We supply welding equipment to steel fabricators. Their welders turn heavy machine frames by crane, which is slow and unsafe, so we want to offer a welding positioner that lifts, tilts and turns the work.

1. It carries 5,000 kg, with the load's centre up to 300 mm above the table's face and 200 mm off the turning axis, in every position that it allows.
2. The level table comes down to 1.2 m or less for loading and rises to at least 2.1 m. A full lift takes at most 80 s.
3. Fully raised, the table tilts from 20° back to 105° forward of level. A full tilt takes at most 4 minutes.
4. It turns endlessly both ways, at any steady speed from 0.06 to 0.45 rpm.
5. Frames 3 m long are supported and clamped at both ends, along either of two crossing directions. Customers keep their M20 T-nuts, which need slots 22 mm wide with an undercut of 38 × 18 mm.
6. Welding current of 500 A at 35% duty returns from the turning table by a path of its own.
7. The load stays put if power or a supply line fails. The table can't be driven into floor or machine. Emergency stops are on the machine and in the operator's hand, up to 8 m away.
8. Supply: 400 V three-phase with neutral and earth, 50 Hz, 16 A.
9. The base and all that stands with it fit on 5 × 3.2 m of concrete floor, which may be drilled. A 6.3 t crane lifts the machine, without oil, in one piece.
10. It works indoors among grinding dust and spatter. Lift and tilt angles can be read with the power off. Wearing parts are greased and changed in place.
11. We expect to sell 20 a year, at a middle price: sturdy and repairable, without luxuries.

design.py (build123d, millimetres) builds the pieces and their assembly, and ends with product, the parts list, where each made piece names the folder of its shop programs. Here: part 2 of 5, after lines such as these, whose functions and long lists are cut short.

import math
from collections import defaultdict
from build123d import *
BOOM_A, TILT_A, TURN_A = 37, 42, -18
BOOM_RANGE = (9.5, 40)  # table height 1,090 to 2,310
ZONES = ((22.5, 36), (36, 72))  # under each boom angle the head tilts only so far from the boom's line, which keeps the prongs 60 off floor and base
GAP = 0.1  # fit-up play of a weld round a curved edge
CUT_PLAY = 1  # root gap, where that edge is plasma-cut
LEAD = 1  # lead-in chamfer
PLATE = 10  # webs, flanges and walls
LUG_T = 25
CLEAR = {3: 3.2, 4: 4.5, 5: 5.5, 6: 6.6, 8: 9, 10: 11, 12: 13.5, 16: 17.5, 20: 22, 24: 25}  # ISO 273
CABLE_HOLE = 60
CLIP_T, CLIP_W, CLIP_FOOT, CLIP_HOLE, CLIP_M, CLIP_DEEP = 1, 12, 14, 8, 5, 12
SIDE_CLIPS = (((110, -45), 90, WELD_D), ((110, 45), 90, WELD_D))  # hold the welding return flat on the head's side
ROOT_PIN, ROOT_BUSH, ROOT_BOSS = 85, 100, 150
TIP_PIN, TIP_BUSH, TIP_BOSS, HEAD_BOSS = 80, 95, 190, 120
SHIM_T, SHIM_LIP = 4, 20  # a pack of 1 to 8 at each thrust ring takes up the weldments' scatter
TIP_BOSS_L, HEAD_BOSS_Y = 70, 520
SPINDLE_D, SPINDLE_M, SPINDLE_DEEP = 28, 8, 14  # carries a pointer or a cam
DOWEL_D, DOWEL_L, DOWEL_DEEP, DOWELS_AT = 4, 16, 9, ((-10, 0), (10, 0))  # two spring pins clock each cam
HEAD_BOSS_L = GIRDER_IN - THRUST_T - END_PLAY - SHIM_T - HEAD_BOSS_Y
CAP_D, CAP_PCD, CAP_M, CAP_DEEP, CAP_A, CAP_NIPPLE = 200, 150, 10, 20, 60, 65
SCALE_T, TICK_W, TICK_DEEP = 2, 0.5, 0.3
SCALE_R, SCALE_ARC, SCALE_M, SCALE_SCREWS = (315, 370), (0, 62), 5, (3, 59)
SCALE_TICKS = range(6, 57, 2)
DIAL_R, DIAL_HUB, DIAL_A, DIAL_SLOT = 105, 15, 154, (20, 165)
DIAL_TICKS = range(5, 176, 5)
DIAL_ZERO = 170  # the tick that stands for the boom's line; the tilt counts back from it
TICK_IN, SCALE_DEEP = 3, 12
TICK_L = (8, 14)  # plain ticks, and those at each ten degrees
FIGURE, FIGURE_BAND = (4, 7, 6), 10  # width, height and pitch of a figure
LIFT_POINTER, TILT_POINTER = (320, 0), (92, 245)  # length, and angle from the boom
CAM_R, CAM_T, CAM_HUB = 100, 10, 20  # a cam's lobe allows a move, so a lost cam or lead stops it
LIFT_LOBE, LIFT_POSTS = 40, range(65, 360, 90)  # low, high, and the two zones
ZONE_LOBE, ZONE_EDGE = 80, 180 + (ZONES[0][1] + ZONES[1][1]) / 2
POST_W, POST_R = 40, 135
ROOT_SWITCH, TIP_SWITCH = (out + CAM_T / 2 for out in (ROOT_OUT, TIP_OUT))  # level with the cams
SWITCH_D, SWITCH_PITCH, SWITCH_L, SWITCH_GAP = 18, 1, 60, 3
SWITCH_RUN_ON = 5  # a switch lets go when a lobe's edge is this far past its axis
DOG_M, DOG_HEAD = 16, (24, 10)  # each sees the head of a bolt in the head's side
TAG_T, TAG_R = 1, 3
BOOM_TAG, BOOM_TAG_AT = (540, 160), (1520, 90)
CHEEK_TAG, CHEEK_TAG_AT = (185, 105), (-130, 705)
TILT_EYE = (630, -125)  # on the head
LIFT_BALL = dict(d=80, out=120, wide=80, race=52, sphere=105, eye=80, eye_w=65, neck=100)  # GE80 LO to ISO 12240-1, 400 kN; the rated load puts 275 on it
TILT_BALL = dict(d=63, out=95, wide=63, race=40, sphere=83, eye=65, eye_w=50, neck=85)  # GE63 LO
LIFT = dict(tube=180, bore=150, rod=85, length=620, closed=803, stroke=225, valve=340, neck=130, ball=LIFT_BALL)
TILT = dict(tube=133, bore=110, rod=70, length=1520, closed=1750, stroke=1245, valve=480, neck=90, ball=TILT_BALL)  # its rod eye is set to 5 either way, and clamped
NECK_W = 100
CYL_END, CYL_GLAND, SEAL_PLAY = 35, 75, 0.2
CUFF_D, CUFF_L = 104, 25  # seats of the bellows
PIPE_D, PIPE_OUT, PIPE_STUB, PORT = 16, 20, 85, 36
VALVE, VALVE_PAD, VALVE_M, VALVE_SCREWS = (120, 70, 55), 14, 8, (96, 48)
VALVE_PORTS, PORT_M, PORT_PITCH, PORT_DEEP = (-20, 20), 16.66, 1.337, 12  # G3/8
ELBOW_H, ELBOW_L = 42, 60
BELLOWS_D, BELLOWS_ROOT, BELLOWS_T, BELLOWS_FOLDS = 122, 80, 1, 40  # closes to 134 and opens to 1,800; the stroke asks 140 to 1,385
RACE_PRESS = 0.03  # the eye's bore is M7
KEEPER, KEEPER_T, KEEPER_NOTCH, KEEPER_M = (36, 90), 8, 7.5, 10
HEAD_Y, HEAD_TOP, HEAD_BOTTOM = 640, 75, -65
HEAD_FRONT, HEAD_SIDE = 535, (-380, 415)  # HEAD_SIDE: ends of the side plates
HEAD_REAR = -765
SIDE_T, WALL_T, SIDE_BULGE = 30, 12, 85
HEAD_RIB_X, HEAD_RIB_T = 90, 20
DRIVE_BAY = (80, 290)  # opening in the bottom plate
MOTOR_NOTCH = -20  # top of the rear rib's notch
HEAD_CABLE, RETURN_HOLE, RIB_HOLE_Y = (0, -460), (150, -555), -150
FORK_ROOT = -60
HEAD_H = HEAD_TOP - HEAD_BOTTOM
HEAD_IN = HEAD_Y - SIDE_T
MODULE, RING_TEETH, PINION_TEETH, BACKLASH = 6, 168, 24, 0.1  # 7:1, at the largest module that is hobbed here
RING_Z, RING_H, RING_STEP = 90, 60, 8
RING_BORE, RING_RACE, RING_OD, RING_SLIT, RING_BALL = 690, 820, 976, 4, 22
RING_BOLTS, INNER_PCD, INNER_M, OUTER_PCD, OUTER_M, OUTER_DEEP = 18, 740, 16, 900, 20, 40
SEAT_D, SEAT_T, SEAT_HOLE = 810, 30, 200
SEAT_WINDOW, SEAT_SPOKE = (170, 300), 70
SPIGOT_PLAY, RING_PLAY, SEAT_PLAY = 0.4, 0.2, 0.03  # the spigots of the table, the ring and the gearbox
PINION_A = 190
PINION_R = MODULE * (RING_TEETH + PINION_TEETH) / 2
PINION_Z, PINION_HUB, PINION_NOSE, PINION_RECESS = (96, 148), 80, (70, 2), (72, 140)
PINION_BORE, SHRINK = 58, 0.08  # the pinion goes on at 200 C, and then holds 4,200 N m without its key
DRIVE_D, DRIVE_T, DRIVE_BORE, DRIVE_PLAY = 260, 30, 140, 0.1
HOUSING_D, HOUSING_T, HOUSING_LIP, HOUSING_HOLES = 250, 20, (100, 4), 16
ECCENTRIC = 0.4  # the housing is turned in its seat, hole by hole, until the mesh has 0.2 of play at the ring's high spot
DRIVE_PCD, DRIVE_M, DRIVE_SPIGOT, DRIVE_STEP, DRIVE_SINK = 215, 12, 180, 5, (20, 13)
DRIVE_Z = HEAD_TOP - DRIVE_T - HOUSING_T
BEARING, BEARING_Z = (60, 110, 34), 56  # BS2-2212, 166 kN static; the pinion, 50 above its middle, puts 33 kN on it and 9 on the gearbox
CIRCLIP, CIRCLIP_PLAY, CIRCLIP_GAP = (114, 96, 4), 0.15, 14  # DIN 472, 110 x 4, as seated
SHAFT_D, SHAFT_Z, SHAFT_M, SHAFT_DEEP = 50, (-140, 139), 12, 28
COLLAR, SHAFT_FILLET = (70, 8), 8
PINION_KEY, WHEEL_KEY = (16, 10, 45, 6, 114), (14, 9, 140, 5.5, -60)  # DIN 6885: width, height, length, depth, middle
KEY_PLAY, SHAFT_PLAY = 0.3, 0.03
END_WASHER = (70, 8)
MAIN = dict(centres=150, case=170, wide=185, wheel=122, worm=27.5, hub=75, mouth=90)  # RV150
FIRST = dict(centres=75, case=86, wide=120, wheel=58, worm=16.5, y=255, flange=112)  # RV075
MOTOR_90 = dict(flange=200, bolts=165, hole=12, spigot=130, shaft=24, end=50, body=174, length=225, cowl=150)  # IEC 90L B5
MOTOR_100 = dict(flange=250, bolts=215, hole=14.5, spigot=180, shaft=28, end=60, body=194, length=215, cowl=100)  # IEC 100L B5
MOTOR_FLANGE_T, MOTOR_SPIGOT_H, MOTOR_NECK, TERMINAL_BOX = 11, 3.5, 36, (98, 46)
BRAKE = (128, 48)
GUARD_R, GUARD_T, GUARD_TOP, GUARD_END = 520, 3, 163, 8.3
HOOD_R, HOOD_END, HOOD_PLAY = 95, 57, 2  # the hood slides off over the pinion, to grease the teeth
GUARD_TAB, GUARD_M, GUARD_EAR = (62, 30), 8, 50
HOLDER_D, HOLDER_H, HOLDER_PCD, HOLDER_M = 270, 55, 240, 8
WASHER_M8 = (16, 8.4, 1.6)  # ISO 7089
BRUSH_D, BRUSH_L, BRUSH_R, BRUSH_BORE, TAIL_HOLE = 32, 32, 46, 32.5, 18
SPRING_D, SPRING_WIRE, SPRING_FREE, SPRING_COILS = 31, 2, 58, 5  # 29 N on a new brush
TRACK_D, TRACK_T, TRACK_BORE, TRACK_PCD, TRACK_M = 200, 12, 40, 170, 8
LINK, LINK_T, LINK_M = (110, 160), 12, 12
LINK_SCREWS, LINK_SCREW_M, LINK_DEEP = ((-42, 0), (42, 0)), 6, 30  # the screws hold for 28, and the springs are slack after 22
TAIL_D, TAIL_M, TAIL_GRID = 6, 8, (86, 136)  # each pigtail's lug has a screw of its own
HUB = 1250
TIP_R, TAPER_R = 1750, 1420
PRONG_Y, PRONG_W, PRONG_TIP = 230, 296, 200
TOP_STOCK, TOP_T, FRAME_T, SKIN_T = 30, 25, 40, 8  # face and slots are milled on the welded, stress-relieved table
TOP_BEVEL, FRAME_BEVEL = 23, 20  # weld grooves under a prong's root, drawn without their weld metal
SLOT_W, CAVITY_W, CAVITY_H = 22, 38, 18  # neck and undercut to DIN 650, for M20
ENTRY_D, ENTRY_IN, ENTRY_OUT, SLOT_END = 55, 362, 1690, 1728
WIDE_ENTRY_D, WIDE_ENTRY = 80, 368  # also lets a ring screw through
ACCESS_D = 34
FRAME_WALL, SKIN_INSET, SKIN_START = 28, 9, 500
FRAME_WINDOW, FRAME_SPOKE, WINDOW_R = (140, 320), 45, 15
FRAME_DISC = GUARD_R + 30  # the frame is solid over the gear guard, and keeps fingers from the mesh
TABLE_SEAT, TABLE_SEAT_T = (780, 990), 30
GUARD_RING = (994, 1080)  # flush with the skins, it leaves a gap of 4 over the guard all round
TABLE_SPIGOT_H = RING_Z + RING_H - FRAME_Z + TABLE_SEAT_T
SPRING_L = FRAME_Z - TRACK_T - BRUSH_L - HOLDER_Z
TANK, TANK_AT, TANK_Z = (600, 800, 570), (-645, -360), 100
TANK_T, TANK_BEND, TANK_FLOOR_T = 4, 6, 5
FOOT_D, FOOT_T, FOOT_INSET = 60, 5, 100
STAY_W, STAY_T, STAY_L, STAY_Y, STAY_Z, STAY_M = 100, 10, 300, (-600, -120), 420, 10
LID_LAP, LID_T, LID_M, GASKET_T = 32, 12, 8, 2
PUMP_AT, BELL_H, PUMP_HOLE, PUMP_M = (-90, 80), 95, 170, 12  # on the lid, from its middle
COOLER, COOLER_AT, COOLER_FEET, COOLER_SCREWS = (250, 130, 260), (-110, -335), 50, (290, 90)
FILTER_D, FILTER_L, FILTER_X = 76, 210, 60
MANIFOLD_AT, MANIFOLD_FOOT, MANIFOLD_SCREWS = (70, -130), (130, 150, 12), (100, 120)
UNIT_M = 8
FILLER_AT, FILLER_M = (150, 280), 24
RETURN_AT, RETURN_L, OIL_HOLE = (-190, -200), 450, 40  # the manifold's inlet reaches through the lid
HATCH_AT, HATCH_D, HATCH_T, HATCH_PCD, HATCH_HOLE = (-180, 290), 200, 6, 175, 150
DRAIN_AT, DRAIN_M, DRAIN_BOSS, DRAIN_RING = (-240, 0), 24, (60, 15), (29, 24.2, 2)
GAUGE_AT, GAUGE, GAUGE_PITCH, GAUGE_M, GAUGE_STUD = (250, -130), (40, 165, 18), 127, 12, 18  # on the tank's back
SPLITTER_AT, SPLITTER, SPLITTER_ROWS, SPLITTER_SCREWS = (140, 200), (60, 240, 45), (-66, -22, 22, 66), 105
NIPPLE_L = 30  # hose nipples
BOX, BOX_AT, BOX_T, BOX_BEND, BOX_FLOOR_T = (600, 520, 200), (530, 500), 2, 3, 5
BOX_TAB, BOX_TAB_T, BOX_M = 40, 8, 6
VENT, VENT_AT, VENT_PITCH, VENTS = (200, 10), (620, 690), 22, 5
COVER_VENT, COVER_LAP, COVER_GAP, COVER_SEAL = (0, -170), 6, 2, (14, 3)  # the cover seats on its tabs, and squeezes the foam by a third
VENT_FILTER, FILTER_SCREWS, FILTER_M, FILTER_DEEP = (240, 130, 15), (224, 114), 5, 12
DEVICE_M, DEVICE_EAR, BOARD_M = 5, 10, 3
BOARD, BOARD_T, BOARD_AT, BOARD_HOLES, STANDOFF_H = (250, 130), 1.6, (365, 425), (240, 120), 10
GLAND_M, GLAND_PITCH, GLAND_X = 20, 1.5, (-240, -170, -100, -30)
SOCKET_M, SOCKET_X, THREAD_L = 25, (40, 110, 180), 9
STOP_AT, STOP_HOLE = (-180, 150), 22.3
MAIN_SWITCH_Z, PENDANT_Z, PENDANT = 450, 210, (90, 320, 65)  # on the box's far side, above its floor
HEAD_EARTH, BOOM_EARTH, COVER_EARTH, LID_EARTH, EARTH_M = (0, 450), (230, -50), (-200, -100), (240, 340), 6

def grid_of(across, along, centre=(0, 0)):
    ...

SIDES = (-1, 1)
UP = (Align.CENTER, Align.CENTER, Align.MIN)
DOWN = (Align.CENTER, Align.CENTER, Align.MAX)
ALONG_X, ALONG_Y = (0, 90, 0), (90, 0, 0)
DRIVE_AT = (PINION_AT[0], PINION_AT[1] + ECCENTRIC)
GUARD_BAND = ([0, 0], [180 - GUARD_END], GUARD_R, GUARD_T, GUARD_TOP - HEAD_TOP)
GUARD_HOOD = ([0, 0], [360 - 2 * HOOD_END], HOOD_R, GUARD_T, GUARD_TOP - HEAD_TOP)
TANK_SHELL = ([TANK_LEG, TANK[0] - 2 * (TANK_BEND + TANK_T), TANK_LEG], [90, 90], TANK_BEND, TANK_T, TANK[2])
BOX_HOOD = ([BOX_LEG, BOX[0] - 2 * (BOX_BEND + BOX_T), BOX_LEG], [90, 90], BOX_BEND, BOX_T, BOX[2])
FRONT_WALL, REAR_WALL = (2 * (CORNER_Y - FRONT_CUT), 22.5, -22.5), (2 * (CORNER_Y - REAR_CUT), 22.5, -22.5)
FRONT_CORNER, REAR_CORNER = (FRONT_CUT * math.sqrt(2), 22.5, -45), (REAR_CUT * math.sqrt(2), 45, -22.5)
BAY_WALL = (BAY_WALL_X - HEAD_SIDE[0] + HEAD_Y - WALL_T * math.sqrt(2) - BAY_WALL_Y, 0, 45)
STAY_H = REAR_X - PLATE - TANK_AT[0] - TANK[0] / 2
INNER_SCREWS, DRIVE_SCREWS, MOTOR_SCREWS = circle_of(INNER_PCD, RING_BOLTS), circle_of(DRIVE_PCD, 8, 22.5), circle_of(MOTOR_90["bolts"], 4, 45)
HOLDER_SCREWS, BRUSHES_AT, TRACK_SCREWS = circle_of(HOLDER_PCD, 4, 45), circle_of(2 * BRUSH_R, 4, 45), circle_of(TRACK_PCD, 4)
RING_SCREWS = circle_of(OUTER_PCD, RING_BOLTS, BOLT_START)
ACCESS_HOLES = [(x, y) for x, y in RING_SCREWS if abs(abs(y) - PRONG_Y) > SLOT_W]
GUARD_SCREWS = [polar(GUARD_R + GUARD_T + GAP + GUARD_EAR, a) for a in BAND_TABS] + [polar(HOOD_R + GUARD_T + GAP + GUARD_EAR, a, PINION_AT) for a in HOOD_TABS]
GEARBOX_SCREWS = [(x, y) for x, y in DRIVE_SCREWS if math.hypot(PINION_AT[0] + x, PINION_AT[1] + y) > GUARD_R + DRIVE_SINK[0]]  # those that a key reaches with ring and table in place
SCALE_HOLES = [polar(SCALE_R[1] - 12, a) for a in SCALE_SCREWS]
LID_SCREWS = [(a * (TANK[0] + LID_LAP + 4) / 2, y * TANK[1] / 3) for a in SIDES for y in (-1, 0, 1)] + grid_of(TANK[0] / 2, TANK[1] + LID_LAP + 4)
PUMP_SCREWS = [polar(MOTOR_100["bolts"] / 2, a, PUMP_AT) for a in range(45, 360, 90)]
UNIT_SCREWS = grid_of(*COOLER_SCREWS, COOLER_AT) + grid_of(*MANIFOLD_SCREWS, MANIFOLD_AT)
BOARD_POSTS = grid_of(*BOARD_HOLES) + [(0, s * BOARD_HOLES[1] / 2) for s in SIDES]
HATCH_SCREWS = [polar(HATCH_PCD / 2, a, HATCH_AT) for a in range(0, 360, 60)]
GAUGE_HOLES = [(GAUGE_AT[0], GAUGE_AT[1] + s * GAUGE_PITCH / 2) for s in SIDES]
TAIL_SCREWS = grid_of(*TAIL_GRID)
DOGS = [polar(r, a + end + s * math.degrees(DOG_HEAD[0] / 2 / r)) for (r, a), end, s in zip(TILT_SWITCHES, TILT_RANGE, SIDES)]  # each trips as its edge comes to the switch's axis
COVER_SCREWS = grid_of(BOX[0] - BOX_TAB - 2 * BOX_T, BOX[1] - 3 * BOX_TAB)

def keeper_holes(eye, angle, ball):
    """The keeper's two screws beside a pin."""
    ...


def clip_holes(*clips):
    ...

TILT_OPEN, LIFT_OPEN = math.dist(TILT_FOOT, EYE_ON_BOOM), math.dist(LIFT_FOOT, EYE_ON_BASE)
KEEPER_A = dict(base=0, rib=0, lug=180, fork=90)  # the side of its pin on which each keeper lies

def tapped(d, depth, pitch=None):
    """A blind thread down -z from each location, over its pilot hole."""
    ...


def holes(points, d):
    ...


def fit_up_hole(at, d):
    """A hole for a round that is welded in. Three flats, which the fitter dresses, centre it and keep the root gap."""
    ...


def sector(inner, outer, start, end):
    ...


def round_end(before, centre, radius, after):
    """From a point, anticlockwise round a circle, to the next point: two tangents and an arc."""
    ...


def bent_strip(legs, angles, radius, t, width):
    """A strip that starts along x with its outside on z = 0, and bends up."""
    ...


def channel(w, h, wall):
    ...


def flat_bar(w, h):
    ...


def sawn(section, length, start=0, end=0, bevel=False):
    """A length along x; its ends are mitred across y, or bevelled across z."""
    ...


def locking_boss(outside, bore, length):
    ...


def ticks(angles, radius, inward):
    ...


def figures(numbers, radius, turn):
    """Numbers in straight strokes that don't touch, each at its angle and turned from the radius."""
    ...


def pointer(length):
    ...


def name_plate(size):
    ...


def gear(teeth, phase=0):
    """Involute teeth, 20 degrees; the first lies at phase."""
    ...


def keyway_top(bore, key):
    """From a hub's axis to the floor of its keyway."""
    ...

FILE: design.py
def make_lift_scale():
    with BuildPart() as scale_:
        with BuildSketch():
            add(sector(*SCALE_R, *SCALE_ARC))
            holes(SCALE_HOLES, CLEAR[SCALE_M])
        extrude(amount=SCALE_T)
        extrude(ticks(SCALE_TICKS, SCALE_R[0] + TICK_IN, False), amount=-TICK_DEEP, mode=Mode.SUBTRACT)
        extrude(figures({a: a for a in range(10, 51, 10)}, SCALE_R[0] + TICK_IN + TICK_L[1] + FIGURE_BAND, 0), amount=TICK_DEEP, dir=(0, 0, -1), mode=Mode.SUBTRACT)
    return scale_.part


def make_tilt_dial():
    with BuildPart() as dial:
        with BuildSketch():
            add(sector(DIAL_HUB, DIAL_R, 0, 180))
            SlotArc(Edge.make_circle(CAP_PCD / 2, start_angle=DIAL_SLOT[0], end_angle=DIAL_SLOT[1]), CLEAR[CAP_M], mode=Mode.SUBTRACT)
        extrude(amount=SCALE_T)
        extrude(ticks(DIAL_TICKS, DIAL_R - FIGURE_BAND, True), amount=-TICK_DEEP, mode=Mode.SUBTRACT)
        extrude(figures({DIAL_ZERO - a: a for a in range(30, 151, 30)}, DIAL_R - FIGURE_BAND / 2, 90), amount=TICK_DEEP, dir=(0, 0, -1), mode=Mode.SUBTRACT)
    return dial.part


def make_lift_pointer():
    return pointer(LIFT_POINTER[0])


def make_tilt_pointer():
    return pointer(TILT_POINTER[0])


def switch_cam(starts, arc):
    """Each lobe holds its switch over an arc that starts at an angle of the side view. The cam is drawn from the far side, with x toward its pin's locking screw."""
    run_on = math.degrees(SWITCH_RUN_ON / CAM_R)
    with BuildPart() as cam:
        with BuildSketch():
            for start in starts:
                add(sector(CAM_HUB / 2, CAM_R, 270 - start - arc + run_on, 270 - start - run_on))
            Circle(CAM_HUB)
            holes([(0, 0)], CLEAR[SPINDLE_M])
            holes(DOWELS_AT, DOWEL_D)
        extrude(amount=CAM_T)
    return cam.part


def make_limit_cam():
    trips = (*BOOM_RANGE, *[boom for boom, _ in ZONES])
    return switch_cam([post - trip - LIFT_LOBE * (trip < BOOM_RANGE[1]) for post, trip in zip(LIFT_POSTS, trips)], LIFT_LOBE)


def make_zone_cam():
    return switch_cam([ZONE_EDGE - ZONE_LOBE], ZONE_LOBE)


def switch_post(out):
    with BuildPart() as post:
        with BuildSketch() as outline:
            Rectangle(out + POST_W / 2, POST_W, align=(Align.MIN, Align.CENTER))
            fillet(outline.vertices().group_by(Axis.X)[-1], PLATE)
            holes([(out, 0)], SWITCH_D)
        extrude(amount=PLATE)
    return post.part


def make_cheek_post():
    return switch_post(ROOT_SWITCH)


def make_boom_post():
    return switch_post(TIP_SWITCH)


def make_boom_plate():
    return name_plate(BOOM_TAG)


def make_cheek_plate():
    return name_plate(CHEEK_TAG)


# Head

def make_head_side():
    with BuildPart() as side:
        with BuildSketch():
            with Locations((HEAD_SIDE[0], HEAD_BOTTOM)):
                Rectangle(HEAD_SIDE[1] - HEAD_SIDE[0], HEAD_H, align=Align.MIN)
            add(sector(HEAD_BOSS / 4, SIDE_BULGE, 180, 360))
            add(fit_up_hole((0, 0), HEAD_BOSS), mode=Mode.SUBTRACT)
            holes(DOGS, DOG_M)
        extrude(amount=SIDE_T)
        with Locations(*[(x, y, SIDE_T) for x, y in clip_holes(*SIDE_CLIPS)]):
            tapped(CLIP_M, CLIP_DEEP)
    return side.part


def make_head_boss():
    return locking_boss(HEAD_BOSS, TIP_PIN, HEAD_BOSS_L)


def make_head_front():
    return sawn(flat_bar(WALL_T, HEAD_H), *FRONT_WALL)


def make_head_rear():
    return sawn(flat_bar(WALL_T, HEAD_H), *REAR_WALL)


def make_front_corner():
    return sawn(flat_bar(WALL_T, HEAD_H), *FRONT_CORNER)


def make_rear_corner():
    return sawn(flat_bar(WALL_T, HEAD_H), *REAR_CORNER)


def head_plan():
    """The room inside the head's walls."""
    inset = WALL_T + GAP
    front, rear, side = HEAD_FRONT - inset, HEAD_REAR + inset, HEAD_IN - GAP
    reach = HEAD_Y - inset * math.sqrt(2)
    half = [(front, reach - front + HEAD_SIDE[1]), (HEAD_SIDE[1] + reach - side, side), (HEAD_SIDE[0] - reach + side, side), (rear, reach + rear - HEAD_SIDE[0])]
    return half + [(x, -y) for x, y in reversed(half)]


def make_head_top():
    with BuildPart() as top:
        with BuildSketch():
            Polygon(*head_plan(), align=None)
            add(fit_up_hole((0, 0), SEAT_D), mode=Mode.SUBTRACT)
            holes([DRIVE_AT], DRIVE_D + 2 * GAP)
            holes([RETURN_HOLE], CABLE_HOLE)
            holes(GUARD_SCREWS, GUARD_M)
        extrude(amount=PLATE)
    return top.part


def make_head_bottom():
    with BuildPart() as bottom:
        with BuildSketch():
            Polygon(*head_plan(), align=None)
            with Locations((DRIVE_BAY[0], 0)):
                RectangleRounded(-2 * HEAD_REAR, 2 * DRIVE_BAY[1], 2 * WINDOW_R, align=(Align.MAX, Align.CENTER), mode=Mode.SUBTRACT)
            with Locations(*[(0, s * HEAD_Y) for s in SIDES]):
                RectangleRounded(HEAD_BOSS, 2 * (HEAD_Y - HEAD_BOSS_Y + WINDOW_R), WINDOW_R, mode=Mode.SUBTRACT)
            holes([HEAD_CABLE], CABLE_HOLE)
            holes([HEAD_EARTH], EARTH_M)
        extrude(amount=PLATE)
    return bottom.part


def make_front_rib():
    with BuildPart() as rib:
        with BuildSketch():
            Rectangle(2 * HEAD_IN, HEAD_H - 2 * PLATE)
            holes([(RIB_HOLE_Y, 0)], CABLE_HOLE)
        extrude(amount=HEAD_RIB_T)
    return rib.part


def make_rear_rib():
    with BuildPart() as rib:
        with BuildSketch():
            Rectangle(2 * HEAD_IN, HEAD_H - 2 * PLATE)
            with Locations((0, MOTOR_NOTCH - (HEAD_TOP + HEAD_BOTTOM) / 2)):
                RectangleRounded(2 * DRIVE_BAY[1], HEAD_H, 2 * WINDOW_R, align=(Align.CENTER, Align.MAX), mode=Mode.SUBTRACT)
        extrude(amount=HEAD_RIB_T)
    return rib.part


def make_bay_wall():
    """It boxes the head in beside the drive, and so keeps the pinion square to the ring."""
    return sawn(flat_bar(PLATE, HEAD_H - 2 * PLATE), *BAY_WALL)


def make_fork_rib():
    start = HEAD_RIB_X + HEAD_RIB_T / 2
    with BuildPart() as rib:
        with BuildSketch():
            with Locations((start, 0)):
                Rectangle(HEAD_FRONT - WALL_T - start, HEAD_H - 2 * PLATE, align=(Align.MIN, Align.CENTER))
            holes([(RETURN_HOLE[0], 0)], CABLE_HOLE)
        extrude(amount=HEAD_RIB_T)
    return rib.part


def make_fork():
    outer = (TILT_EYE[0] + TILT_BALL["eye"], HEAD_TOP - TILT_BALL["eye"])
    with BuildPart() as fork:
        with BuildSketch():
            with BuildLine():
                Polyline(outer, (TILT_EYE[0], HEAD_TOP), (HEAD_FRONT, HEAD_TOP), (HEAD_FRONT, FORK_ROOT))
                round_end((HEAD_FRONT, FORK_ROOT), TILT_EYE, TILT_BALL["eye"], outer)
            make_face()
            holes([TILT_EYE], TILT_BALL["d"])
            holes(keeper_holes(TILT_EYE, KEEPER_A["fork"], TILT_BALL), KEEPER_M)
        extrude(amount=LUG_T)
    return fork.part


def spoked_windows(radii, spoke):
    """Four windows between spokes that lie on the diagonals."""
    with BuildSketch() as windows:
        Circle(radii[1])
        Circle(radii[0], mode=Mode.SUBTRACT)
        with PolarLocations(0, 2, 45, 180):
            Rectangle(3 * radii[1], spoke, mode=Mode.SUBTRACT)
        fillet(windows.vertices(), WINDOW_R)
    return windows.sketch


def make_ring_seat():
    with BuildPart() as seat:
        Cylinder(SEAT_D / 2, RING_Z - HEAD_TOP + PLATE, align=UP)
        Cylinder((RING_BORE - RING_PLAY) / 2, SEAT_T, align=UP)
        with BuildSketch():
            add(spoked_windows(SEAT_WINDOW, SEAT_SPOKE))
            Circle(SEAT_HOLE / 2)
            with Locations(*INNER_SCREWS):
                Circle(INNER_M / 2)
            with Locations(*HOLDER_SCREWS):
                Circle(HOLDER_M / 2)
        extrude(amount=SEAT_T, mode=Mode.SUBTRACT)
    return seat.part


def make_drive_seat():
    with BuildPart() as seat:
        add(washer(DRIVE_D, DRIVE_BORE, DRIVE_T))
        with Locations(*[(x, y, DRIVE_T) for x, y in GEARBOX_SCREWS]):
            CounterBoreHole(CLEAR[DRIVE_M] / 2, DRIVE_SINK[0] / 2, DRIVE_SINK[1])
    return seat.part


def make_pinion_housing():
    """Its flange lies between gearbox and seat; the spigot is off centre."""
    foot = BEARING_Z - DRIVE_Z
    with BuildPart() as housing:
        with Locations((0, ECCENTRIC, 0)):
            Cylinder((DRIVE_BORE - DRIVE_PLAY) / 2, foot + BEARING[2] + HOUSING_LIP[1], align=UP)
        chamfer(housing.edges().group_by(Axis.Z)[-1], LEAD)
        Cylinder(HOUSING_D / 2, HOUSING_T, align=UP)
        Hole(HOUSING_LIP[0] / 2)
        Cylinder(BEARING[1] / 2, foot + BEARING[2], align=UP, mode=Mode.SUBTRACT)
        Cylinder((DRIVE_SPIGOT + SEAT_PLAY) / 2, DRIVE_STEP, align=UP, mode=Mode.SUBTRACT)
        rims = housing.edges().filter_by(GeomType.CIRCLE).group_by(Axis.Z)
        chamfer(rims[0] + rims[1].sort_by(SortBy.RADIUS)[:1], LEAD)
        with Locations((0, 0, foot)):
            Cylinder(CIRCLIP[0] / 2, CIRCLIP[2] + CIRCLIP_PLAY, align=DOWN, mode=Mode.SUBTRACT)
        with PolarLocations(DRIVE_PCD / 2, HOUSING_HOLES):
            Hole(CLEAR[DRIVE_M] / 2)
    return housing.part


def make_pinion():
    foot = BEARING_Z + BEARING[2]
    with BuildPart() as pinion:
        extrude(Pos(0, 0, PINION_Z[0]) * gear(PINION_TEETH), amount=PINION_Z[1] - PINION_Z[0], dir=(0, 0, 1))
        with Locations((0, 0, PINION_Z[0])):
            Cylinder(PINION_HUB / 2, PINION_Z[0] - foot - PINION_NOSE[1], align=DOWN)
            Cylinder(PINION_NOSE[0] / 2, PINION_Z[0] - foot, align=DOWN)
        with Locations((0, 0, PINION_RECESS[1])):
            Cylinder(PINION_RECESS[0] / 2, PINION_Z[1], align=UP, mode=Mode.SUBTRACT)
        Cylinder(PINION_BORE / 2, PINION_Z[1], align=UP, mode=Mode.SUBTRACT)
        chamfer(pinion.edges().group_by(Axis.Z)[0].sort_by(SortBy.RADIUS)[0], LEAD)
        Box(keyway_top(PINION_BORE, PINION_KEY), PINION_KEY[0], PINION_Z[1], align=(Align.MIN, Align.CENTER, Align.MIN), mode=Mode.SUBTRACT)
    return pinion.part


def make_pinion_shaft():
    with BuildPart() as shaft:
        with Locations((0, 0, BEARING_Z)):
            Cylinder((PINION_BORE + SHRINK) / 2, SHAFT_Z[1] - BEARING_Z, align=UP)
            Cylinder((BEARING[0] + SHAFT_PLAY / 2) / 2, BEARING[2], align=UP)  # k6 under the bearing
            Cylinder((SHAFT_D - SHAFT_PLAY) / 2, BEARING_Z - SHAFT_Z[0], align=DOWN)
            Cylinder(COLLAR[0] / 2, COLLAR[1], align=DOWN)
        rims = shaft.edges().filter_by(GeomType.CIRCLE).group_by(Axis.Z)
        fillet(rims[1].sort_by(SortBy.RADIUS)[0], SHAFT_FILLET)
        ends = shaft.edges().group_by(Axis.Z)
        chamfer(ends[0] + ends[-1], LEAD)
        for d, (w, h, length, deep, middle) in ((PINION_BORE, PINION_KEY), (SHAFT_D, WHEEL_KEY)):
            with BuildSketch(Plane((d / 2 - deep, 0, middle), x_dir=(0, 0, 1), z_dir=(1, 0, 0))):
                SlotOverall(length, w)
            extrude(amount=h, mode=Mode.SUBTRACT)
        with Locations((0, 0, SHAFT_Z[1])):
            tapped(SHAFT_M, SHAFT_DEEP)
    return shaft.part


def washer(outside, bore, t, others=()):
    with BuildPart() as disc:
        with BuildSketch():
            Circle(outside / 2)
            Circle(bore / 2, mode=Mode.SUBTRACT)
            for points, d in others:
                holes(points, d)
        extrude(amount=t)
    return disc.part


def make_end_washer():
    return washer(END_WASHER[0], CLEAR[SHAFT_M], END_WASHER[1])


def make_guard_band():
    return bent_strip(*GUARD_BAND)


def make_guard_hood():
    return bent_strip(*GUARD_HOOD)


def make_guard_lid():
    with BuildPart() as lid:
        with BuildSketch():
            Circle(HOOD_R - GAP)
            holes([(PINION_R, 0)], 2 * (GUARD_R + GUARD_T + HOOD_PLAY))
        extrude(amount=GUARD_T)
    return lid.part


def tab(length, width, t, hole_at, d):
    with BuildPart() as ear:
        with BuildSketch() as outline:
            Rectangle(length, width, align=(Align.MIN, Align.CENTER))
            fillet(outline.vertices().group_by(Axis.X)[-1], 2 * TAG_R)
            holes([(hole_at, 0)], d)
        extrude(amount=t)
    return ear.part


def make_guard_tab():
    return tab(*GUARD_TAB, GUARD_T, GUARD_EAR, CLEAR[GUARD_M])


def make_brush_holder():
    with BuildPart() as holder:
        add(washer(HOLDER_D, TAIL_HOLE, HOLDER_H, [(HOLDER_SCREWS, CLEAR[HOLDER_M]), (BRUSHES_AT, BRUSH_BORE)]))
        with Locations(*[Location((x, y, 0), (180, 0, 0)) for x, y in LINK_SCREWS]):
            tapped(LINK_SCREW_M, LINK_DEEP)
    return holder.part


def make_brush_spring():
    return washer(SPRING_D, SPRING_D - 2 * SPRING_WIRE, SPRING_L)


def make_link_plate():
    with BuildPart() as link:
        with BuildSketch():
            Rectangle(*LINK)
            for points, d in (([(0, 0)], LINK_M), (BRUSHES_AT, TAIL_HOLE), (TAIL_SCREWS, TAIL_M), (LINK_SCREWS, CLEAR[LINK_SCREW_M])):
                holes(points, d)
        extrude(amount=LINK_T)
    return link.part


def make_brush_track():
    return washer(TRACK_D, TRACK_BORE, TRACK_T, [(TRACK_SCREWS, CLEAR[TRACK_M])])


# Table

def slot_entries():
    """For each slot in the hub: its arm's angle, its offset, and its entry hole's place and size."""
    return [(arm, s * PRONG_Y, *((ENTRY_IN, ENTRY_D) if arm % 180 else (WIDE_ENTRY, WIDE_ENTRY_D))) for arm in range(0, 360, 90) for s in SIDES]


def hub_slots(width):
    with BuildSketch() as slots:
        for arm, y, x, d in slot_entries():
            with Locations(Rot(0, 0, arm) * Pos(x, y)):
                Circle(d / 2)
                Rectangle(HUB / 2, width, align=(Align.MIN, Align.CENTER))
    return slots.sketch


def make_table_hub():
    with BuildPart() as hub:
        Box(HUB, HUB, TOP_T, align=UP)
        extrude(hub_slots(SLOT_W), amount=TOP_T, mode=Mode.SUBTRACT)
        with Locations(*ACCESS_HOLES):
            Hole(ACCESS_D / 2, TOP_T)
    return hub.part


def hub_frame_blank():
    inner = HUB / 2 - FRAME_WALL
    with BuildPart() as frame:
        with BuildSketch() as windows:
            Rectangle(2 * inner, 2 * inner)
            Circle(FRAME_DISC, mode=Mode.SUBTRACT)
            with PolarLocations(PRONG_Y, 4):
                Rectangle(CAVITY_W + 2 * FRAME_WALL, HUB, mode=Mode.SUBTRACT)
            fillet(windows.vertices(), WINDOW_R)
        Box(HUB, HUB, FRAME_T, align=UP)
        for cut in (windows.sketch, spoked_windows(FRAME_WINDOW, FRAME_SPOKE)):
            extrude(cut, amount=FRAME_T, dir=(0, 0, 1), mode=Mode.SUBTRACT)
    return frame.part


def make_hub_frame():
    with BuildPart() as frame:
        add(hub_frame_blank())
        extrude(Pos(0, 0, FRAME_T) * hub_slots(CAVITY_W), amount=CAVITY_H, dir=(0, 0, -1), mode=Mode.SUBTRACT)
        with Locations(*RING_SCREWS):
            Hole(ACCESS_D / 2, FRAME_T)
        with Locations(*TRACK_SCREWS):
            Hole(TRACK_M / 2, FRAME_T)
    return frame.part


def prong_plan(inset=0, start=HUB / 2):
    half = [(start, PRONG_W / 2 - inset), (TAPER_R, PRONG_W / 2 - inset), (TIP_R - inset, PRONG_TIP / 2 - inset)]
    return [(x, -y) for x, y in half] + half[::-1]


def prong_slot(width, end):
    with BuildSketch() as slot:
        SlotCenterToCenter(2 * end, width)
        with Locations((ENTRY_OUT, 0)):
            Circle(ENTRY_D / 2)
    return slot.sketch


def root_edge(plate):
    return plate.edges().filter_by(Axis.Y).group_by(Axis.X)[0].sort_by(Axis.Z)[0]


def make_prong():
    with BuildPart() as prong:
        with BuildSketch():
            Polygon(*prong_plan(), align=None)
        extrude(amount=TOP_T)
        chamfer(root_edge(prong), TOP_BEVEL)
        extrude(prong_slot(SLOT_W, SLOT_END), amount=TOP_T, dir=(0, 0, 1), mode=Mode.SUBTRACT)
    return prong.part


def prong_frame_blank():
    with BuildPart() as frame:
        with BuildSketch():
            Polygon(*prong_plan(), align=None)
        extrude(amount=FRAME_T)
        with BuildSketch() as windows:
            Polygon(*prong_plan(FRAME_WALL, HUB / 2 + FRAME_WALL + FRAME_BEVEL), align=None)
            Rectangle(2 * TIP_R, CAVITY_W + 2 * FRAME_WALL, mode=Mode.SUBTRACT)
            Rectangle(2 * (ENTRY_OUT - ENTRY_D), PRONG_W, mode=Mode.INTERSECT)
            fillet([v for end in (0, -1) for v in windows.vertices().group_by(Axis.X)[end]], WINDOW_R)
        extrude(amount=FRAME_T, dir=(0, 0, 1), mode=Mode.SUBTRACT)
    return frame.part


def make_prong_frame():
    with BuildPart() as frame:
        add(prong_frame_blank())
        chamfer(root_edge(frame), FRAME_BEVEL)
        extrude(Pos(0, 0, FRAME_T) * prong_slot(CAVITY_W, ENTRY_OUT), amount=CAVITY_H, dir=(0, 0, -1), mode=Mode.SUBTRACT)
    return frame.part


def make_prong_skin():
    with BuildPart() as skin:
        with BuildSketch():
            Polygon(*prong_plan(SKIN_INSET, SKIN_START), align=None)
            holes([(0, -PRONG_Y)], GUARD_RING[1] + 2 * CUT_PLAY)
        extrude(amount=SKIN_T)
    return skin.part


def make_guard_ring():
    return washer(GUARD_RING[1], GUARD_RING[0], SKIN_T)


def make_table_seat():
    """Its back is on z = 0; the spigot enters the slewing ring."""
    with BuildPart() as seat:
        add(washer(TABLE_SEAT[1], TABLE_SEAT[0], TABLE_SEAT_T - TABLE_SPIGOT_H, [(RING_SCREWS, CLEAR[OUTER_M])]))
        add(washer(RING_RACE + RING_SLIT - SPIGOT_PLAY, TABLE_SEAT[0], TABLE_SEAT_T))
    return seat.part


# Tank and control box

def make_tank_shell():
    return bent_strip(*TANK_SHELL)


def make_gauge_shell():
    with BuildPart() as shell:
        add(bent_strip(*TANK_SHELL))
        with Locations(*GAUGE_HOLES):
            Hole(CLEAR[GAUGE_M] / 2, TANK_T)
    return shell.part


def make_drain_boss():
    return washer(DRAIN_BOSS[0], DRAIN_M, DRAIN_BOSS[1])


def make_tank_floor():
    with BuildPart() as floor:
        with BuildSketch():
            RectangleRounded(TANK[0] + 2 * TANK_FLOOR_T, TANK[1] + 2 * TANK_FLOOR_T, TANK_BEND + TANK_T + TANK_FLOOR_T)
            holes([DRAIN_AT], DRAIN_M + 2 * LEAD)
        extrude(amount=TANK_FLOOR_T)
    return floor.part


def lid_plate(t, screw_hole, openings=None):
    """Rim, gasket and lid share an outline; the first two are open in the middle."""
    with BuildPart() as plate:
        with BuildSketch():
            RectangleRounded(TANK[0] + 2 * LID_LAP, TANK[1] + 2 * LID_LAP, PLATE)
            holes(LID_SCREWS, screw_hole)
            if openings is None:
                RectangleRounded(TANK[0] - 2 * PLATE, TANK[1] - 2 * PLATE, PLATE, mode=Mode.SUBTRACT)
            for points, d in openings or []:
                holes(points, d)
        extrude(amount=t)
    return plate.part


def make_tank_rim():
    return lid_plate(PLATE, LID_M)


def make_tank_gasket():
    return lid_plate(GASKET_T, WASHER_M8[0] + 1)

def make_tank_lid():
    return lid_plate(LID_T, CLEAR[LID_M], [([PUMP_AT], PUMP_HOLE), ([MANIFOLD_AT], OIL_HOLE), ([FILLER_AT, RETURN_AT], FILLER_M), (PUMP_SCREWS, PUMP_M),
                                           ([HATCH_AT], HATCH_HOLE), (UNIT_SCREWS + HATCH_SCREWS, UNIT_M), ([LID_EARTH], EARTH_M)])


def make_tank_foot():
    return washer(FOOT_D, FOOT_D - 2 * FOOT_T, TANK_Z - TANK_FLOOR_T)


def make_tank_stay():
    with BuildPart() as stay:
        add(sawn(channel(STAY_W, STAY_H, STAY_T), STAY_L))
        with Locations(*[(STAY_L / 2 + s * STAY_L / 3, 0, 0) for s in SIDES]):
            Hole(STAY_M / 2, STAY_T)
    return stay.part


def make_box_hood():
    with BuildPart() as hood:
        add(bent_strip(*BOX_HOOD))
        with Locations((MAIN_SWITCH_Z, 0)):
            Hole(STOP_HOLE / 2, BOX_T)
    return hood.part


def make_box_floor():
    with BuildPart() as floor:
        with BuildSketch():
            Rectangle(BOX[0] - 2 * BOX_T - GAP, BOX[2])
            holes([(x, 0) for x in GLAND_X], GLAND_M)
            holes([(x, 0) for x in SOCKET_X], SOCKET_M)
        extrude(amount=BOX_FLOOR_T)
    return floor.part


def make_box_tab():
    return tab(BOX_TAB, BOX_TAB, BOX_TAB_T, BOX_TAB / 2, BOX_M)


def make_box_cover():
    with BuildPart() as cover:
        with BuildSketch():
            RectangleRounded(BOX[0] + 2 * COVER_LAP, BOX[1] + 2 * COVER_LAP, PLATE)
            holes([*COVER_SCREWS, COVER_EARTH], CLEAR[BOX_M])
            holes(grid_of(*FILTER_SCREWS, COVER_VENT), CLEAR[FILTER_M])
            holes([STOP_AT], STOP_HOLE)
            with Locations(COVER_VENT):
                with GridLocations(0, VENT_PITCH, 1, VENTS):
                    SlotOverall(*VENT, mode=Mode.SUBTRACT)
        extrude(amount=BOX_T)
    return cover.part


def make_box_gasket():
    with BuildPart() as gasket:
        with BuildSketch():
            RectangleRounded(BOX[0] + 2 * COVER_LAP, BOX[1] + 2 * COVER_LAP, PLATE)
            Rectangle(*[side + 2 * (COVER_LAP - COVER_SEAL[0]) for side in BOX[:2]], mode=Mode.SUBTRACT)
            with Locations(*COVER_SCREWS):
                Rectangle(BOX_TAB, BOX_TAB + 2 * LEAD, mode=Mode.SUBTRACT)
        extrude(amount=COVER_SEAL[1])
    return gasket.part


def make_relay_board():
    with BuildPart() as board:
        with BuildSketch():
            Rectangle(*BOARD)
            holes(BOARD_POSTS, CLEAR[BOARD_M])
        extrude(amount=BOARD_T)
    return board.part


# Bought units, to their outside sizes

def rod_along(d, start, end, mode=Mode.ADD, at=(0, 0)):
    """A round from x = start to end, through (y, z) = at."""
    with Locations(((start + end) / 2, *at)):
        Cylinder(d / 2, abs(end - start), rotation=ALONG_X, mode=mode)


def hexagon(flats, low, high):
    with BuildSketch(Plane.XY.offset(low)) as outline:
        RegularPolygon(flats / 2, 6, major_radius=False)
    return Solid.extrude(outline.sketch.face(), (0, 0, high - low))


def cylinder_eye(neck, ball):
    """An eye at the origin, its neck toward x = neck."""
    with BuildPart() as eye:
        Cylinder(ball["eye"], ball["eye_w"], rotation=ALONG_Y)
        with Locations((neck / 2, 0, 0)):
            Box(abs(neck), ball["eye_w"], NECK_W if neck > 0 else ball["sphere"])
        Cylinder((ball["out"] - RACE_PRESS) / 2, ball["eye_w"], rotation=ALONG_Y, mode=Mode.SUBTRACT)
    return eye.part


def barrel(size, cuff):
    r, length, neck = size["tube"] / 2, size["length"], size["ball"]["neck"]
    ports = (neck + CYL_END, length - CYL_GLAND)
    with BuildPart() as tube:
        rod_along(2 * r, neck, length)
        chamfer(tube.edges().filter_by(GeomType.CIRCLE), 4)
        with BuildSketch(Plane.YZ.offset(ports[1] - PORT)):
            Circle(r)
            Circle(r - 1.5, mode=Mode.SUBTRACT)
        extrude(amount=3, mode=Mode.SUBTRACT)  # the joint of the screwed gland
        if cuff:
            rod_along(CUFF_D, length, length + CUFF_L)
            rod_along(PIPE_D, ports[1], ports[1] + PIPE_STUB, at=(0, -r - PIPE_OUT))  # the pipe's plugged end
        add(cylinder_eye(neck, size["ball"]))
        with Locations(*[(x, 0, 0) for x in ports]):
            Box(PORT, PORT, r + PIPE_OUT + PIPE_D, align=DOWN)
        for start, end in ((ports[0], size["valve"] - VALVE[0] / 2 - 1), (size["valve"] + VALVE[0] / 2 + 1, ports[1])):
            rod_along(PIPE_D, start, end, at=(0, -r - PIPE_OUT))
        with Locations(*[(size["valve"] + s * (VALVE[0] / 2 + 1 + PIPE_D / 2), 0, 0) for s in SIDES]):
            Box(PIPE_D + 1, PORT, r + PIPE_OUT + PIPE_D, align=DOWN)
        with Locations((size["valve"], 0, 0)):
            Box(VALVE[0] + 2, VALVE[1], r + VALVE_PAD, align=DOWN)
        with Locations(*[(x, y, -r - VALVE_PAD) for x, y in grid_of(*VALVE_SCREWS, (size["valve"], 0))]):
            Cylinder(VALVE_M / 2, VALVE_PAD, align=UP, mode=Mode.SUBTRACT)
        rod_along(size["bore"], *ports, Mode.SUBTRACT)
        rod_along(size["rod"] + SEAL_PLAY, ports[1], length + CUFF_L, Mode.SUBTRACT)
    return tube.part


def piston_rod(size, cuff):
    """Its eye is at the origin, its piston toward -x."""
    tail = size["ball"]["neck"] + CYL_END - size["closed"]
    piston = size["length"] - CYL_GLAND - size["ball"]["neck"] - CYL_END - size["stroke"]
    with BuildPart() as rod:
        rod_along(size["bore"] - SEAL_PLAY, tail, tail + piston)
        rod_along(size["rod"], tail, -size["neck"])
        if cuff:
            rod_along(CUFF_D, -size["neck"] - CUFF_L, -size["neck"])
        add(cylinder_eye(-size["neck"], size["ball"]))
    return rod.part


def make_lift_barrel():
    return barrel(LIFT, False)


def make_lift_rod():
    return piston_rod(LIFT, False)


def make_tilt_barrel():
    return barrel(TILT, True)


def make_tilt_rod():
    return piston_rod(TILT, True)


def make_bellows():
    length = TILT_OPEN - TILT["neck"] - TILT["length"]
    fold = (length - 2 * CUFF_L - 4) / (2 * BELLOWS_FOLDS)
    radii, cuff = (BELLOWS_ROOT / 2, BELLOWS_D / 2 - BELLOWS_T), CUFF_D / 2
    inside = [(0, cuff), (CUFF_L + 2, cuff), *[(CUFF_L + 2 + k * fold, radii[k % 2]) for k in range(1, 2 * BELLOWS_FOLDS)], (length - CUFF_L - 2, cuff), (length, cuff)]
    with BuildPart() as bellows:
        with BuildSketch():
            Polygon(*inside, *[(x, r + BELLOWS_T) for x, r in reversed(inside)], align=None)
            with Locations(*[(x, cuff + BELLOWS_T / 2) for x in (CUFF_L / 2, length - CUFF_L / 2)]):
                Rectangle(CUFF_L / 2, 2 * BELLOWS_T, align=(Align.CENTER, Align.MIN))  # band clips
        revolve(axis=Axis.X)
    return bellows.part


def eye_ball(size):
    with BuildPart() as ball:
        Sphere(size["sphere"] / 2)
        Cylinder(size["sphere"], size["race"] + 4, mode=Mode.INTERSECT)
        Cylinder(size["d"] / 2 + 3, size["wide"])
        Cylinder(size["d"] / 2, size["wide"], mode=Mode.SUBTRACT)
    return ball.part


def eye_race(size):
    with BuildPart() as race:
        Cylinder(size["out"] / 2, size["race"])
        Sphere(size["sphere"] / 2 + SEAL_PLAY / 2, mode=Mode.SUBTRACT)
    return race.part


def make_eye_ball():
    return eye_ball(TILT_BALL)


def make_eye_race():
    return eye_race(TILT_BALL)


def make_lift_eye_ball():
    return eye_ball(LIFT_BALL)


def make_lift_eye_race():
    return eye_race(LIFT_BALL)


def make_holding_valve():
    with BuildPart() as valve:
        Box(*VALVE, align=UP)
        chamfer(valve.edges().filter_by(Axis.Z), 2)
        for s in SIDES:  # the two cartridges
            add(Location((s * VALVE[0] / 2, 0, VALVE[2] - 16), (0, s * 90, 0)) * hexagon(22, 0, 16))
        with Locations(*[(x, y, VALVE[2]) for x, y in grid_of(*VALVE_SCREWS)]):
            Hole(CLEAR[VALVE_M] / 2)
        with Locations(*[(x, 0, VALVE[2]) for x in VALVE_PORTS]):
            Hole(PORT_M / 2, PORT_DEEP + 2)
    return valve.part


def make_hose_elbow():
    with BuildPart() as elbow:
        Cylinder(PORT_M / 2, PORT_DEEP, align=DOWN)
        add(hexagon(22, 0, 14))
        Cylinder(8, ELBOW_H - 12, align=UP)
        with Locations((0, 0, ELBOW_H - 12)):
            Box(20, 20, 24)
        rod_along(14, 0, ELBOW_L, at=(0, ELBOW_H - 12))
        rod_along(23, ELBOW_L - 32, ELBOW_L, at=(0, ELBOW_H - 12))  # ferrule
    return elbow.part


def make_splitter():
    with BuildPart() as block:
        Box(*SPLITTER, align=UP)
        for row in SPLITTER_ROWS:
            rod_along(22, -SPLITTER[0] / 2 - NIPPLE_L, SPLITTER[0] / 2 + NIPPLE_L, at=(row, SPLITTER[2] / 2))
            with Locations((0, row, 0)):
                Cylinder(11, NIPPLE_L, align=DOWN)
        with Locations(*[(0, s * SPLITTER_SCREWS, SPLITTER[2]) for s in SIDES]):
            Hole(CLEAR[UNIT_M] / 2)
    return block.part


def make_inner_ring():
    top = RING_H - RING_STEP
    with BuildPart() as ring:
        Cylinder((RING_RACE - RING_SLIT) / 2, top, align=UP)
        with Locations((0, 0, RING_H / 2)):
            Torus(RING_RACE / 2, RING_BALL / 2)  # the row of balls
        Cylinder(RING_BORE / 2, top, align=UP, mode=Mode.SUBTRACT)
        chamfer(ring.edges().group_by(Axis.Z)[0].sort_by(SortBy.RADIUS)[0], LEAD)
        with Locations(*[(x, y, top) for x, y in INNER_SCREWS]):
            CounterBoreHole(CLEAR[INNER_M] / 2, 13, INNER_M + 1)
    return ring.part


def make_gear_ring():
    phase = PINION_A - TURN_A + 180 / RING_TEETH  # a gap faces the pinion
    with BuildPart() as ring:
        extrude(Pos(0, 0, RING_STEP) * gear(RING_TEETH, phase), amount=RING_H - RING_STEP - 2, dir=(0, 0, 1))
        with Locations((0, 0, RING_STEP)):
            Cylinder(RING_OD / 2, RING_H - RING_STEP, align=UP)
        Cylinder((RING_RACE + RING_SLIT) / 2, RING_H, align=UP, mode=Mode.SUBTRACT)
        with Locations((0, 0, RING_H / 2)):
            Torus(RING_RACE / 2, RING_BALL / 2 + SEAL_PLAY, mode=Mode.SUBTRACT)
        with Locations(*[(x, y, RING_H) for x, y in RING_SCREWS]):
            Hole(OUTER_M / 2, OUTER_DEEP)
    return ring.part


def make_bearing_inner():
    with BuildPart() as ring:
        add(washer(BEARING[0] + 15, BEARING[0], BEARING[2]))
        with Locations((0, 0, BEARING[2] / 2)):
            Torus((BEARING[0] + BEARING[1]) / 4, 7)  # the two rows of rollers
    return ring.part


def make_bearing_outer():
    with BuildPart() as ring:
        add(washer(BEARING[1], BEARING[1] - 15, BEARING[2]))
        with Locations((0, 0, BEARING[2] / 2)):
            Torus((BEARING[0] + BEARING[1]) / 4, 7.1, mode=Mode.SUBTRACT)
    return ring.part


def make_circlip():
    with BuildPart() as clip:
        add(washer(*CIRCLIP))
        Box(CIRCLIP[0], CIRCLIP_GAP, CIRCLIP[2], align=(Align.MIN, Align.CENTER, Align.MIN), mode=Mode.SUBTRACT)
    return clip.part


def make_root_shim():
    return washer(ROOT_PIN + SHIM_LIP, ROOT_PIN + SEAL_PLAY, SHIM_T)


def make_tip_shim():
    return washer(TIP_PIN + SHIM_LIP, TIP_PIN + SEAL_PLAY, SHIM_T)


def make_spring_pin():
    with BuildPart() as pin:
        add(washer(DOWEL_D, 0.6 * DOWEL_D, DOWEL_L))
        Box(DOWEL_D, DOWEL_D / 10, DOWEL_L, align=(Align.MIN, Align.CENTER, Align.MIN), mode=Mode.SUBTRACT)
    return pin.part


def parallel_key(width, height, length):
    with BuildPart() as key:
        with BuildSketch():
            SlotOverall(length, width)
        extrude(amount=height)
    return key.part


def make_pinion_key():
    return parallel_key(*PINION_KEY[:3])


def make_wheel_key():
    return parallel_key(*WHEEL_KEY[:3])


MAIN_MID = -MAIN["wide"] / 2
FIRST_AT = (MAIN["centres"], FIRST["y"], MAIN_MID)
INPUT_AT = (FIRST["y"], MAIN_MID - FIRST["centres"])
MOTOR_X = MAIN["centres"] + FIRST["flange"]
MIDDLE_D, MIDDLE_Y, INPUT_D, WHEEL_W = 35, (-150, 303), 25, 45


def round_across(d, start, end, mode=Mode.ADD):
    """A round on the axis of the gearbox's middle shaft, from y = start to end."""
    with Locations((MAIN["centres"], (start + end) / 2, MAIN_MID)):
        Cylinder(d / 2, end - start, rotation=ALONG_Y, mode=mode)


def make_gearbox_case():
    near, far = FIRST["y"] - FIRST["wide"] / 2, FIRST["y"] + FIRST["wide"] / 2
    with BuildPart() as case:
        Cylinder(MAIN["case"], MAIN["wide"], align=DOWN)
        Cylinder(DRIVE_SPIGOT / 2, DRIVE_STEP, align=UP)
        with Locations((MAIN["centres"], 0, MAIN_MID)):
            Box(120, 2 * MAIN["case"], 110)
            with GridLocations(0, 36, 1, 7):
                Box(140, 5, 126)  # cooling ribs
        round_across(140, MAIN["case"], near)
        round_across(2 * FIRST["case"], near, far)
        with Locations((MAIN["centres"], *INPUT_AT)):
            Box(2 * FIRST["case"], 76, 72)
        rod_along(70, MAIN["centres"], MOTOR_X, at=INPUT_AT)
        rod_along(MOTOR_90["flange"], MOTOR_X - 16, MOTOR_X, at=INPUT_AT)
        rod_along(MOTOR_90["spigot"] + SEAL_PLAY, MOTOR_X - MOTOR_SPIGOT_H - 1, MOTOR_X, Mode.SUBTRACT, INPUT_AT)
        for y, z in MOTOR_SCREWS:
            rod_along(10, MOTOR_X - 16, MOTOR_X, Mode.SUBTRACT, (INPUT_AT[0] + y, INPUT_AT[1] + z))
        with Locations(*DRIVE_SCREWS):
            Cylinder(DRIVE_M / 2, 2 * DRIVE_M, align=DOWN, mode=Mode.SUBTRACT)
        Cylinder(MAIN["mouth"] / 2, DRIVE_STEP, align=UP, mode=Mode.SUBTRACT)
        Cylinder((MAIN["hub"] + SEAL_PLAY) / 2, MAIN["wide"], align=DOWN, mode=Mode.SUBTRACT)
        with Locations((0, 0, MAIN_MID)):
            Cylinder(MAIN["wheel"] + 8, WHEEL_W + 1, mode=Mode.SUBTRACT)
        round_across(MIDDLE_D + SEAL_PLAY, MIDDLE_Y[0] - 0.5, MIDDLE_Y[1] + 0.5, Mode.SUBTRACT)
        round_across(2 * MAIN["worm"] + 16, -70, 70, Mode.SUBTRACT)
        round_across(2 * FIRST["wheel"] + 12, FIRST["y"] - 16, FIRST["y"] + 16, Mode.SUBTRACT)
        rod_along(INPUT_D + SEAL_PLAY, MAIN["centres"] - 70.5, MOTOR_X, Mode.SUBTRACT, INPUT_AT)
        rod_along(2 * FIRST["worm"] + 12, MAIN["centres"] - 40.5, MOTOR_X, Mode.SUBTRACT, INPUT_AT)
    return case.part


def make_gearbox_wheel():
    with BuildPart() as wheel:
        with Locations((0, 0, MAIN_MID)):
            Cylinder(MAIN["hub"] / 2, MAIN["wide"] + 2 * DRIVE_STEP)
            Cylinder(MAIN["wheel"], WHEEL_W)
            Cylinder(SHAFT_D / 2, 2 * MAIN["wide"], mode=Mode.SUBTRACT)
            Box(keyway_top(SHAFT_D, WHEEL_KEY), WHEEL_KEY[0], 2 * MAIN["wide"], align=(Align.MIN, Align.CENTER, Align.CENTER), mode=Mode.SUBTRACT)
    return wheel.part


def make_gearbox_middle():
    with BuildPart() as shaft:
        round_across(MIDDLE_D, *MIDDLE_Y)
        round_across(2 * MAIN["worm"], -60, 60)
        round_across(2 * FIRST["wheel"], FIRST["y"] - 15, FIRST["y"] + 15)
    return shaft.part


def make_gearbox_worm():
    """Drawn like the motor's shaft, from the flange along +z."""
    with BuildPart() as worm:
        with Locations((0, 0, MOTOR_SPIGOT_H + 2)):
            Cylinder(19, MOTOR_90["end"], align=UP)
            Cylinder(INPUT_D / 2, FIRST["flange"] + 70 - MOTOR_SPIGOT_H - 2, align=UP)
        with Locations((0, 0, FIRST["flange"])):
            Cylinder(FIRST["worm"], 80)
        Cylinder(MOTOR_90["shaft"] / 2, MOTOR_90["end"], align=UP, mode=Mode.SUBTRACT)
        with Locations((0, MOTOR_90["shaft"] / 2, 0)):
            Box(8, 6, MOTOR_90["end"] + 1, align=UP, mode=Mode.SUBTRACT)
    return worm.part


def motor_housing(size):
    """The flange's face is z = 0, the shaft points to +z, the terminal box to +y."""
    body, front = size["body"], -MOTOR_FLANGE_T - MOTOR_NECK
    with BuildPart() as housing:
        with BuildSketch(Plane.XY.offset(front)):
            Circle(body * 0.44)
            with PolarLocations(body * 0.45, 28):
                Rectangle(body * 0.1, 4)
        extrude(amount=-size["length"] - front)
        Cylinder(size["spigot"] / 2, -front, align=DOWN)
        Cylinder(size["flange"] / 2, MOTOR_FLANGE_T, align=DOWN)
        Cylinder(size["spigot"] / 2, MOTOR_SPIGOT_H, align=UP)
        with PolarLocations(size["bolts"] / 2, 4, 45):
            Cylinder(size["hole"] / 2, MOTOR_FLANGE_T, align=DOWN, mode=Mode.SUBTRACT)
        with Locations((0, body * 0.3, front - PLATE)):
            Box(TERMINAL_BOX[0], body * 0.2 + TERMINAL_BOX[1], TERMINAL_BOX[0], align=(Align.CENTER, Align.MIN, Align.MAX))
        with Locations((0, 0, front)):
            Cylinder(body / 4 + 0.5, size["length"] + front - 15, align=DOWN, mode=Mode.SUBTRACT)  # the stator's bore
        Cylinder((size["shaft"] + SEAL_PLAY) / 2, 2 * size["length"], mode=Mode.SUBTRACT)
    return housing.part


def motor_rotor(size):
    front = -MOTOR_FLANGE_T - MOTOR_NECK
    with BuildPart() as rotor:
        with Locations((0, 0, size["end"])):
            Cylinder(size["shaft"] / 2, size["end"] + size["length"] + BRAKE[1], align=DOWN)
        with Locations((0, 0, front - 0.5)):
            Cylinder(size["body"] / 4, size["length"] + front - 16, align=DOWN)
        with Locations((0, size["shaft"] / 2, 2 * MOTOR_SPIGOT_H)):
            Box(8, 6, size["end"] - 2 * MOTOR_SPIGOT_H, align=UP)
    return rotor.part


def motor_cowl(size):
    r, back = size["body"] / 2, -size["length"] - size["cowl"]
    with BuildPart() as cowl:
        with Locations((0, 0, back)):
            Cylinder(r + 4, size["cowl"], align=UP)
        fillet(cowl.edges().group_by(Axis.Z)[0], 16)
        with Locations((0, 0, back + 3)):
            Cylinder(r - 6, size["cowl"], align=UP, mode=Mode.SUBTRACT)
            Cylinder(r / 3, 36, align=UP)  # the fan
        with Locations((0, 0, back + 24)):
            with PolarLocations(r / 2, 7):
                Box(r * 0.6, 3, 24)
        with BuildSketch(Plane.XY.offset(back)):
            with PolarLocations(r * 0.6, 16):
                Rectangle(r * 0.36, 9)
        extrude(amount=3, mode=Mode.SUBTRACT)  # air grille
    return cowl.part


def make_turn_motor():
    return motor_housing(MOTOR_90)


def make_turn_rotor():
    return motor_rotor(MOTOR_90)


def make_turn_cowl():
    return motor_cowl(MOTOR_90)


def make_turn_brake():
    with BuildPart() as brake:
        Cylinder(BRAKE[0] / 2, BRAKE[1], align=DOWN)
        Cylinder((MOTOR_90["shaft"] + SEAL_PLAY) / 2, BRAKE[1], align=DOWN, mode=Mode.SUBTRACT)
    return brake.part


def make_pump_motor():
    return motor_housing(MOTOR_100)


def make_pump_rotor():
    return motor_rotor(MOTOR_100)


def make_pump_cowl():
    return motor_cowl(MOTOR_100)


def make_pump():
    """Bell housing on z = 0, with the coupling in it, and the pump, suction pipe and strainer below."""
    with BuildPart() as pump:
        Cylinder(MOTOR_100["flange"] / 2, BELL_H, align=UP)
        Cylinder(PUMP_HOLE / 2 - 1, 2 * LID_T, align=DOWN)
        Box(90, 100, 130, align=DOWN)
        Cylinder(14, TANK[2] - 60, align=DOWN)
        with Locations((0, 0, 60 - TANK[2])):
            Cylinder(35, 130, align=UP)
        with Locations((0, 0, PLATE)):
            Cylinder((MOTOR_100["spigot"] + SEAL_PLAY) / 2, BELL_H, align=UP, mode=Mode.SUBTRACT)
        Cylinder(32, BELL_H - 2 * MOTOR_SPIGOT_H, align=UP)
        with Locations(Location((0, 0, BELL_H), (180, 0, 0))):
            Cylinder(MOTOR_100["shaft"] / 2, MOTOR_100["end"] + 1, align=UP, mode=Mode.SUBTRACT)
            with Locations((0, MOTOR_100["shaft"] / 2, 0)):
                Box(8, 6, MOTOR_100["end"] + 1, align=UP, mode=Mode.SUBTRACT)
        with PolarLocations(MOTOR_100["bolts"] / 2, 4, 45):
            Cylinder(CLEAR[PUMP_M] / 2, BELL_H, align=UP, mode=Mode.SUBTRACT)
    return pump.part


FAN_D, FAN_DEEP, FAN_FRAME, FOOT_H = 200, 55, (225, 4, 225), 6
COOLER_MID, COOLER_TOP = COOLER_FEET + COOLER[2] / 2, COOLER_FEET + COOLER[2]


def make_cooler():
    """Its fan faces -y."""
    with BuildPart() as cooler:
        with Locations((0, 0, COOLER_FEET)):
            Box(*COOLER, align=UP)
        with GridLocations(COOLER[0] - FOOT_H, 0, 2, 1):
            Box(FOOT_H, COOLER[1] - PLATE, COOLER_FEET, align=UP)
        with GridLocations(COOLER_SCREWS[0] - 2 * FOOT_H, 0, 2, 1):
            Box(40, COOLER[1] - PLATE, FOOT_H, align=UP)
        with Locations(*[(x, y, FOOT_H) for x, y in grid_of(*COOLER_SCREWS)]):
            Hole(CLEAR[UNIT_M] / 2, FOOT_H)
        with Locations((0, -COOLER[1] / 2, COOLER_MID)):
            Box(*FAN_FRAME)
            with Locations(*[(x, 0, z) for x, z in grid_of(FAN_D, FAN_D)]):
                Cylinder(5, 2 * FAN_FRAME[1], rotation=ALONG_Y)  # the frame's screws
            Cylinder(FAN_D / 2, 2 * FAN_DEEP, rotation=ALONG_Y, mode=Mode.SUBTRACT)
            for angle in (50, -50):  # finger guard
                Box(FAN_D + PLATE, 3, PLATE, rotation=(0, angle, 0))
        with Locations(*[(0, COOLER[1] / 2, COOLER_MID + z) for z in range(-100, 101, 20)]):
            Box(FAN_D, 2 * (COOLER[1] - FAN_DEEP - PLATE), 12, mode=Mode.SUBTRACT)  # air ways of the core
        with Locations((-COOLER[0] / 3, 0, COOLER_TOP)):
            Cylinder(11, NIPPLE_L, align=UP)
    return cooler.part


def make_cooler_fan():
    with BuildPart() as fan:
        Cylinder(32, FAN_DEEP - PLATE, align=UP)
        with Locations((0, 0, FAN_DEEP / 2)):
            with PolarLocations(FAN_D * 0.29, 7):
                Box(FAN_D * 0.33, 48, 2, rotation=(25, 0, 0))
    return fan.part


def make_return_filter():
    """It lies along y on a head that stands on z = 0."""
    with BuildPart() as can:
        with Locations((0, FILTER_L / 2 - 30, FILTER_D / 2 + PLATE)):
            Cylinder(FILTER_D / 2, FILTER_L, rotation=ALONG_Y)
        fillet(can.edges().filter_by(GeomType.CIRCLE), PLATE)
        Box(FILTER_D + 4, 70, FILTER_D + 2 * PLATE, align=UP)
        Cylinder(11, FILTER_D + 2 * PLATE + NIPPLE_L, align=UP)
    return can.part


MANIFOLD_ROWS = [(x, z) for x in (-22, 22) for z in (30, 80)]
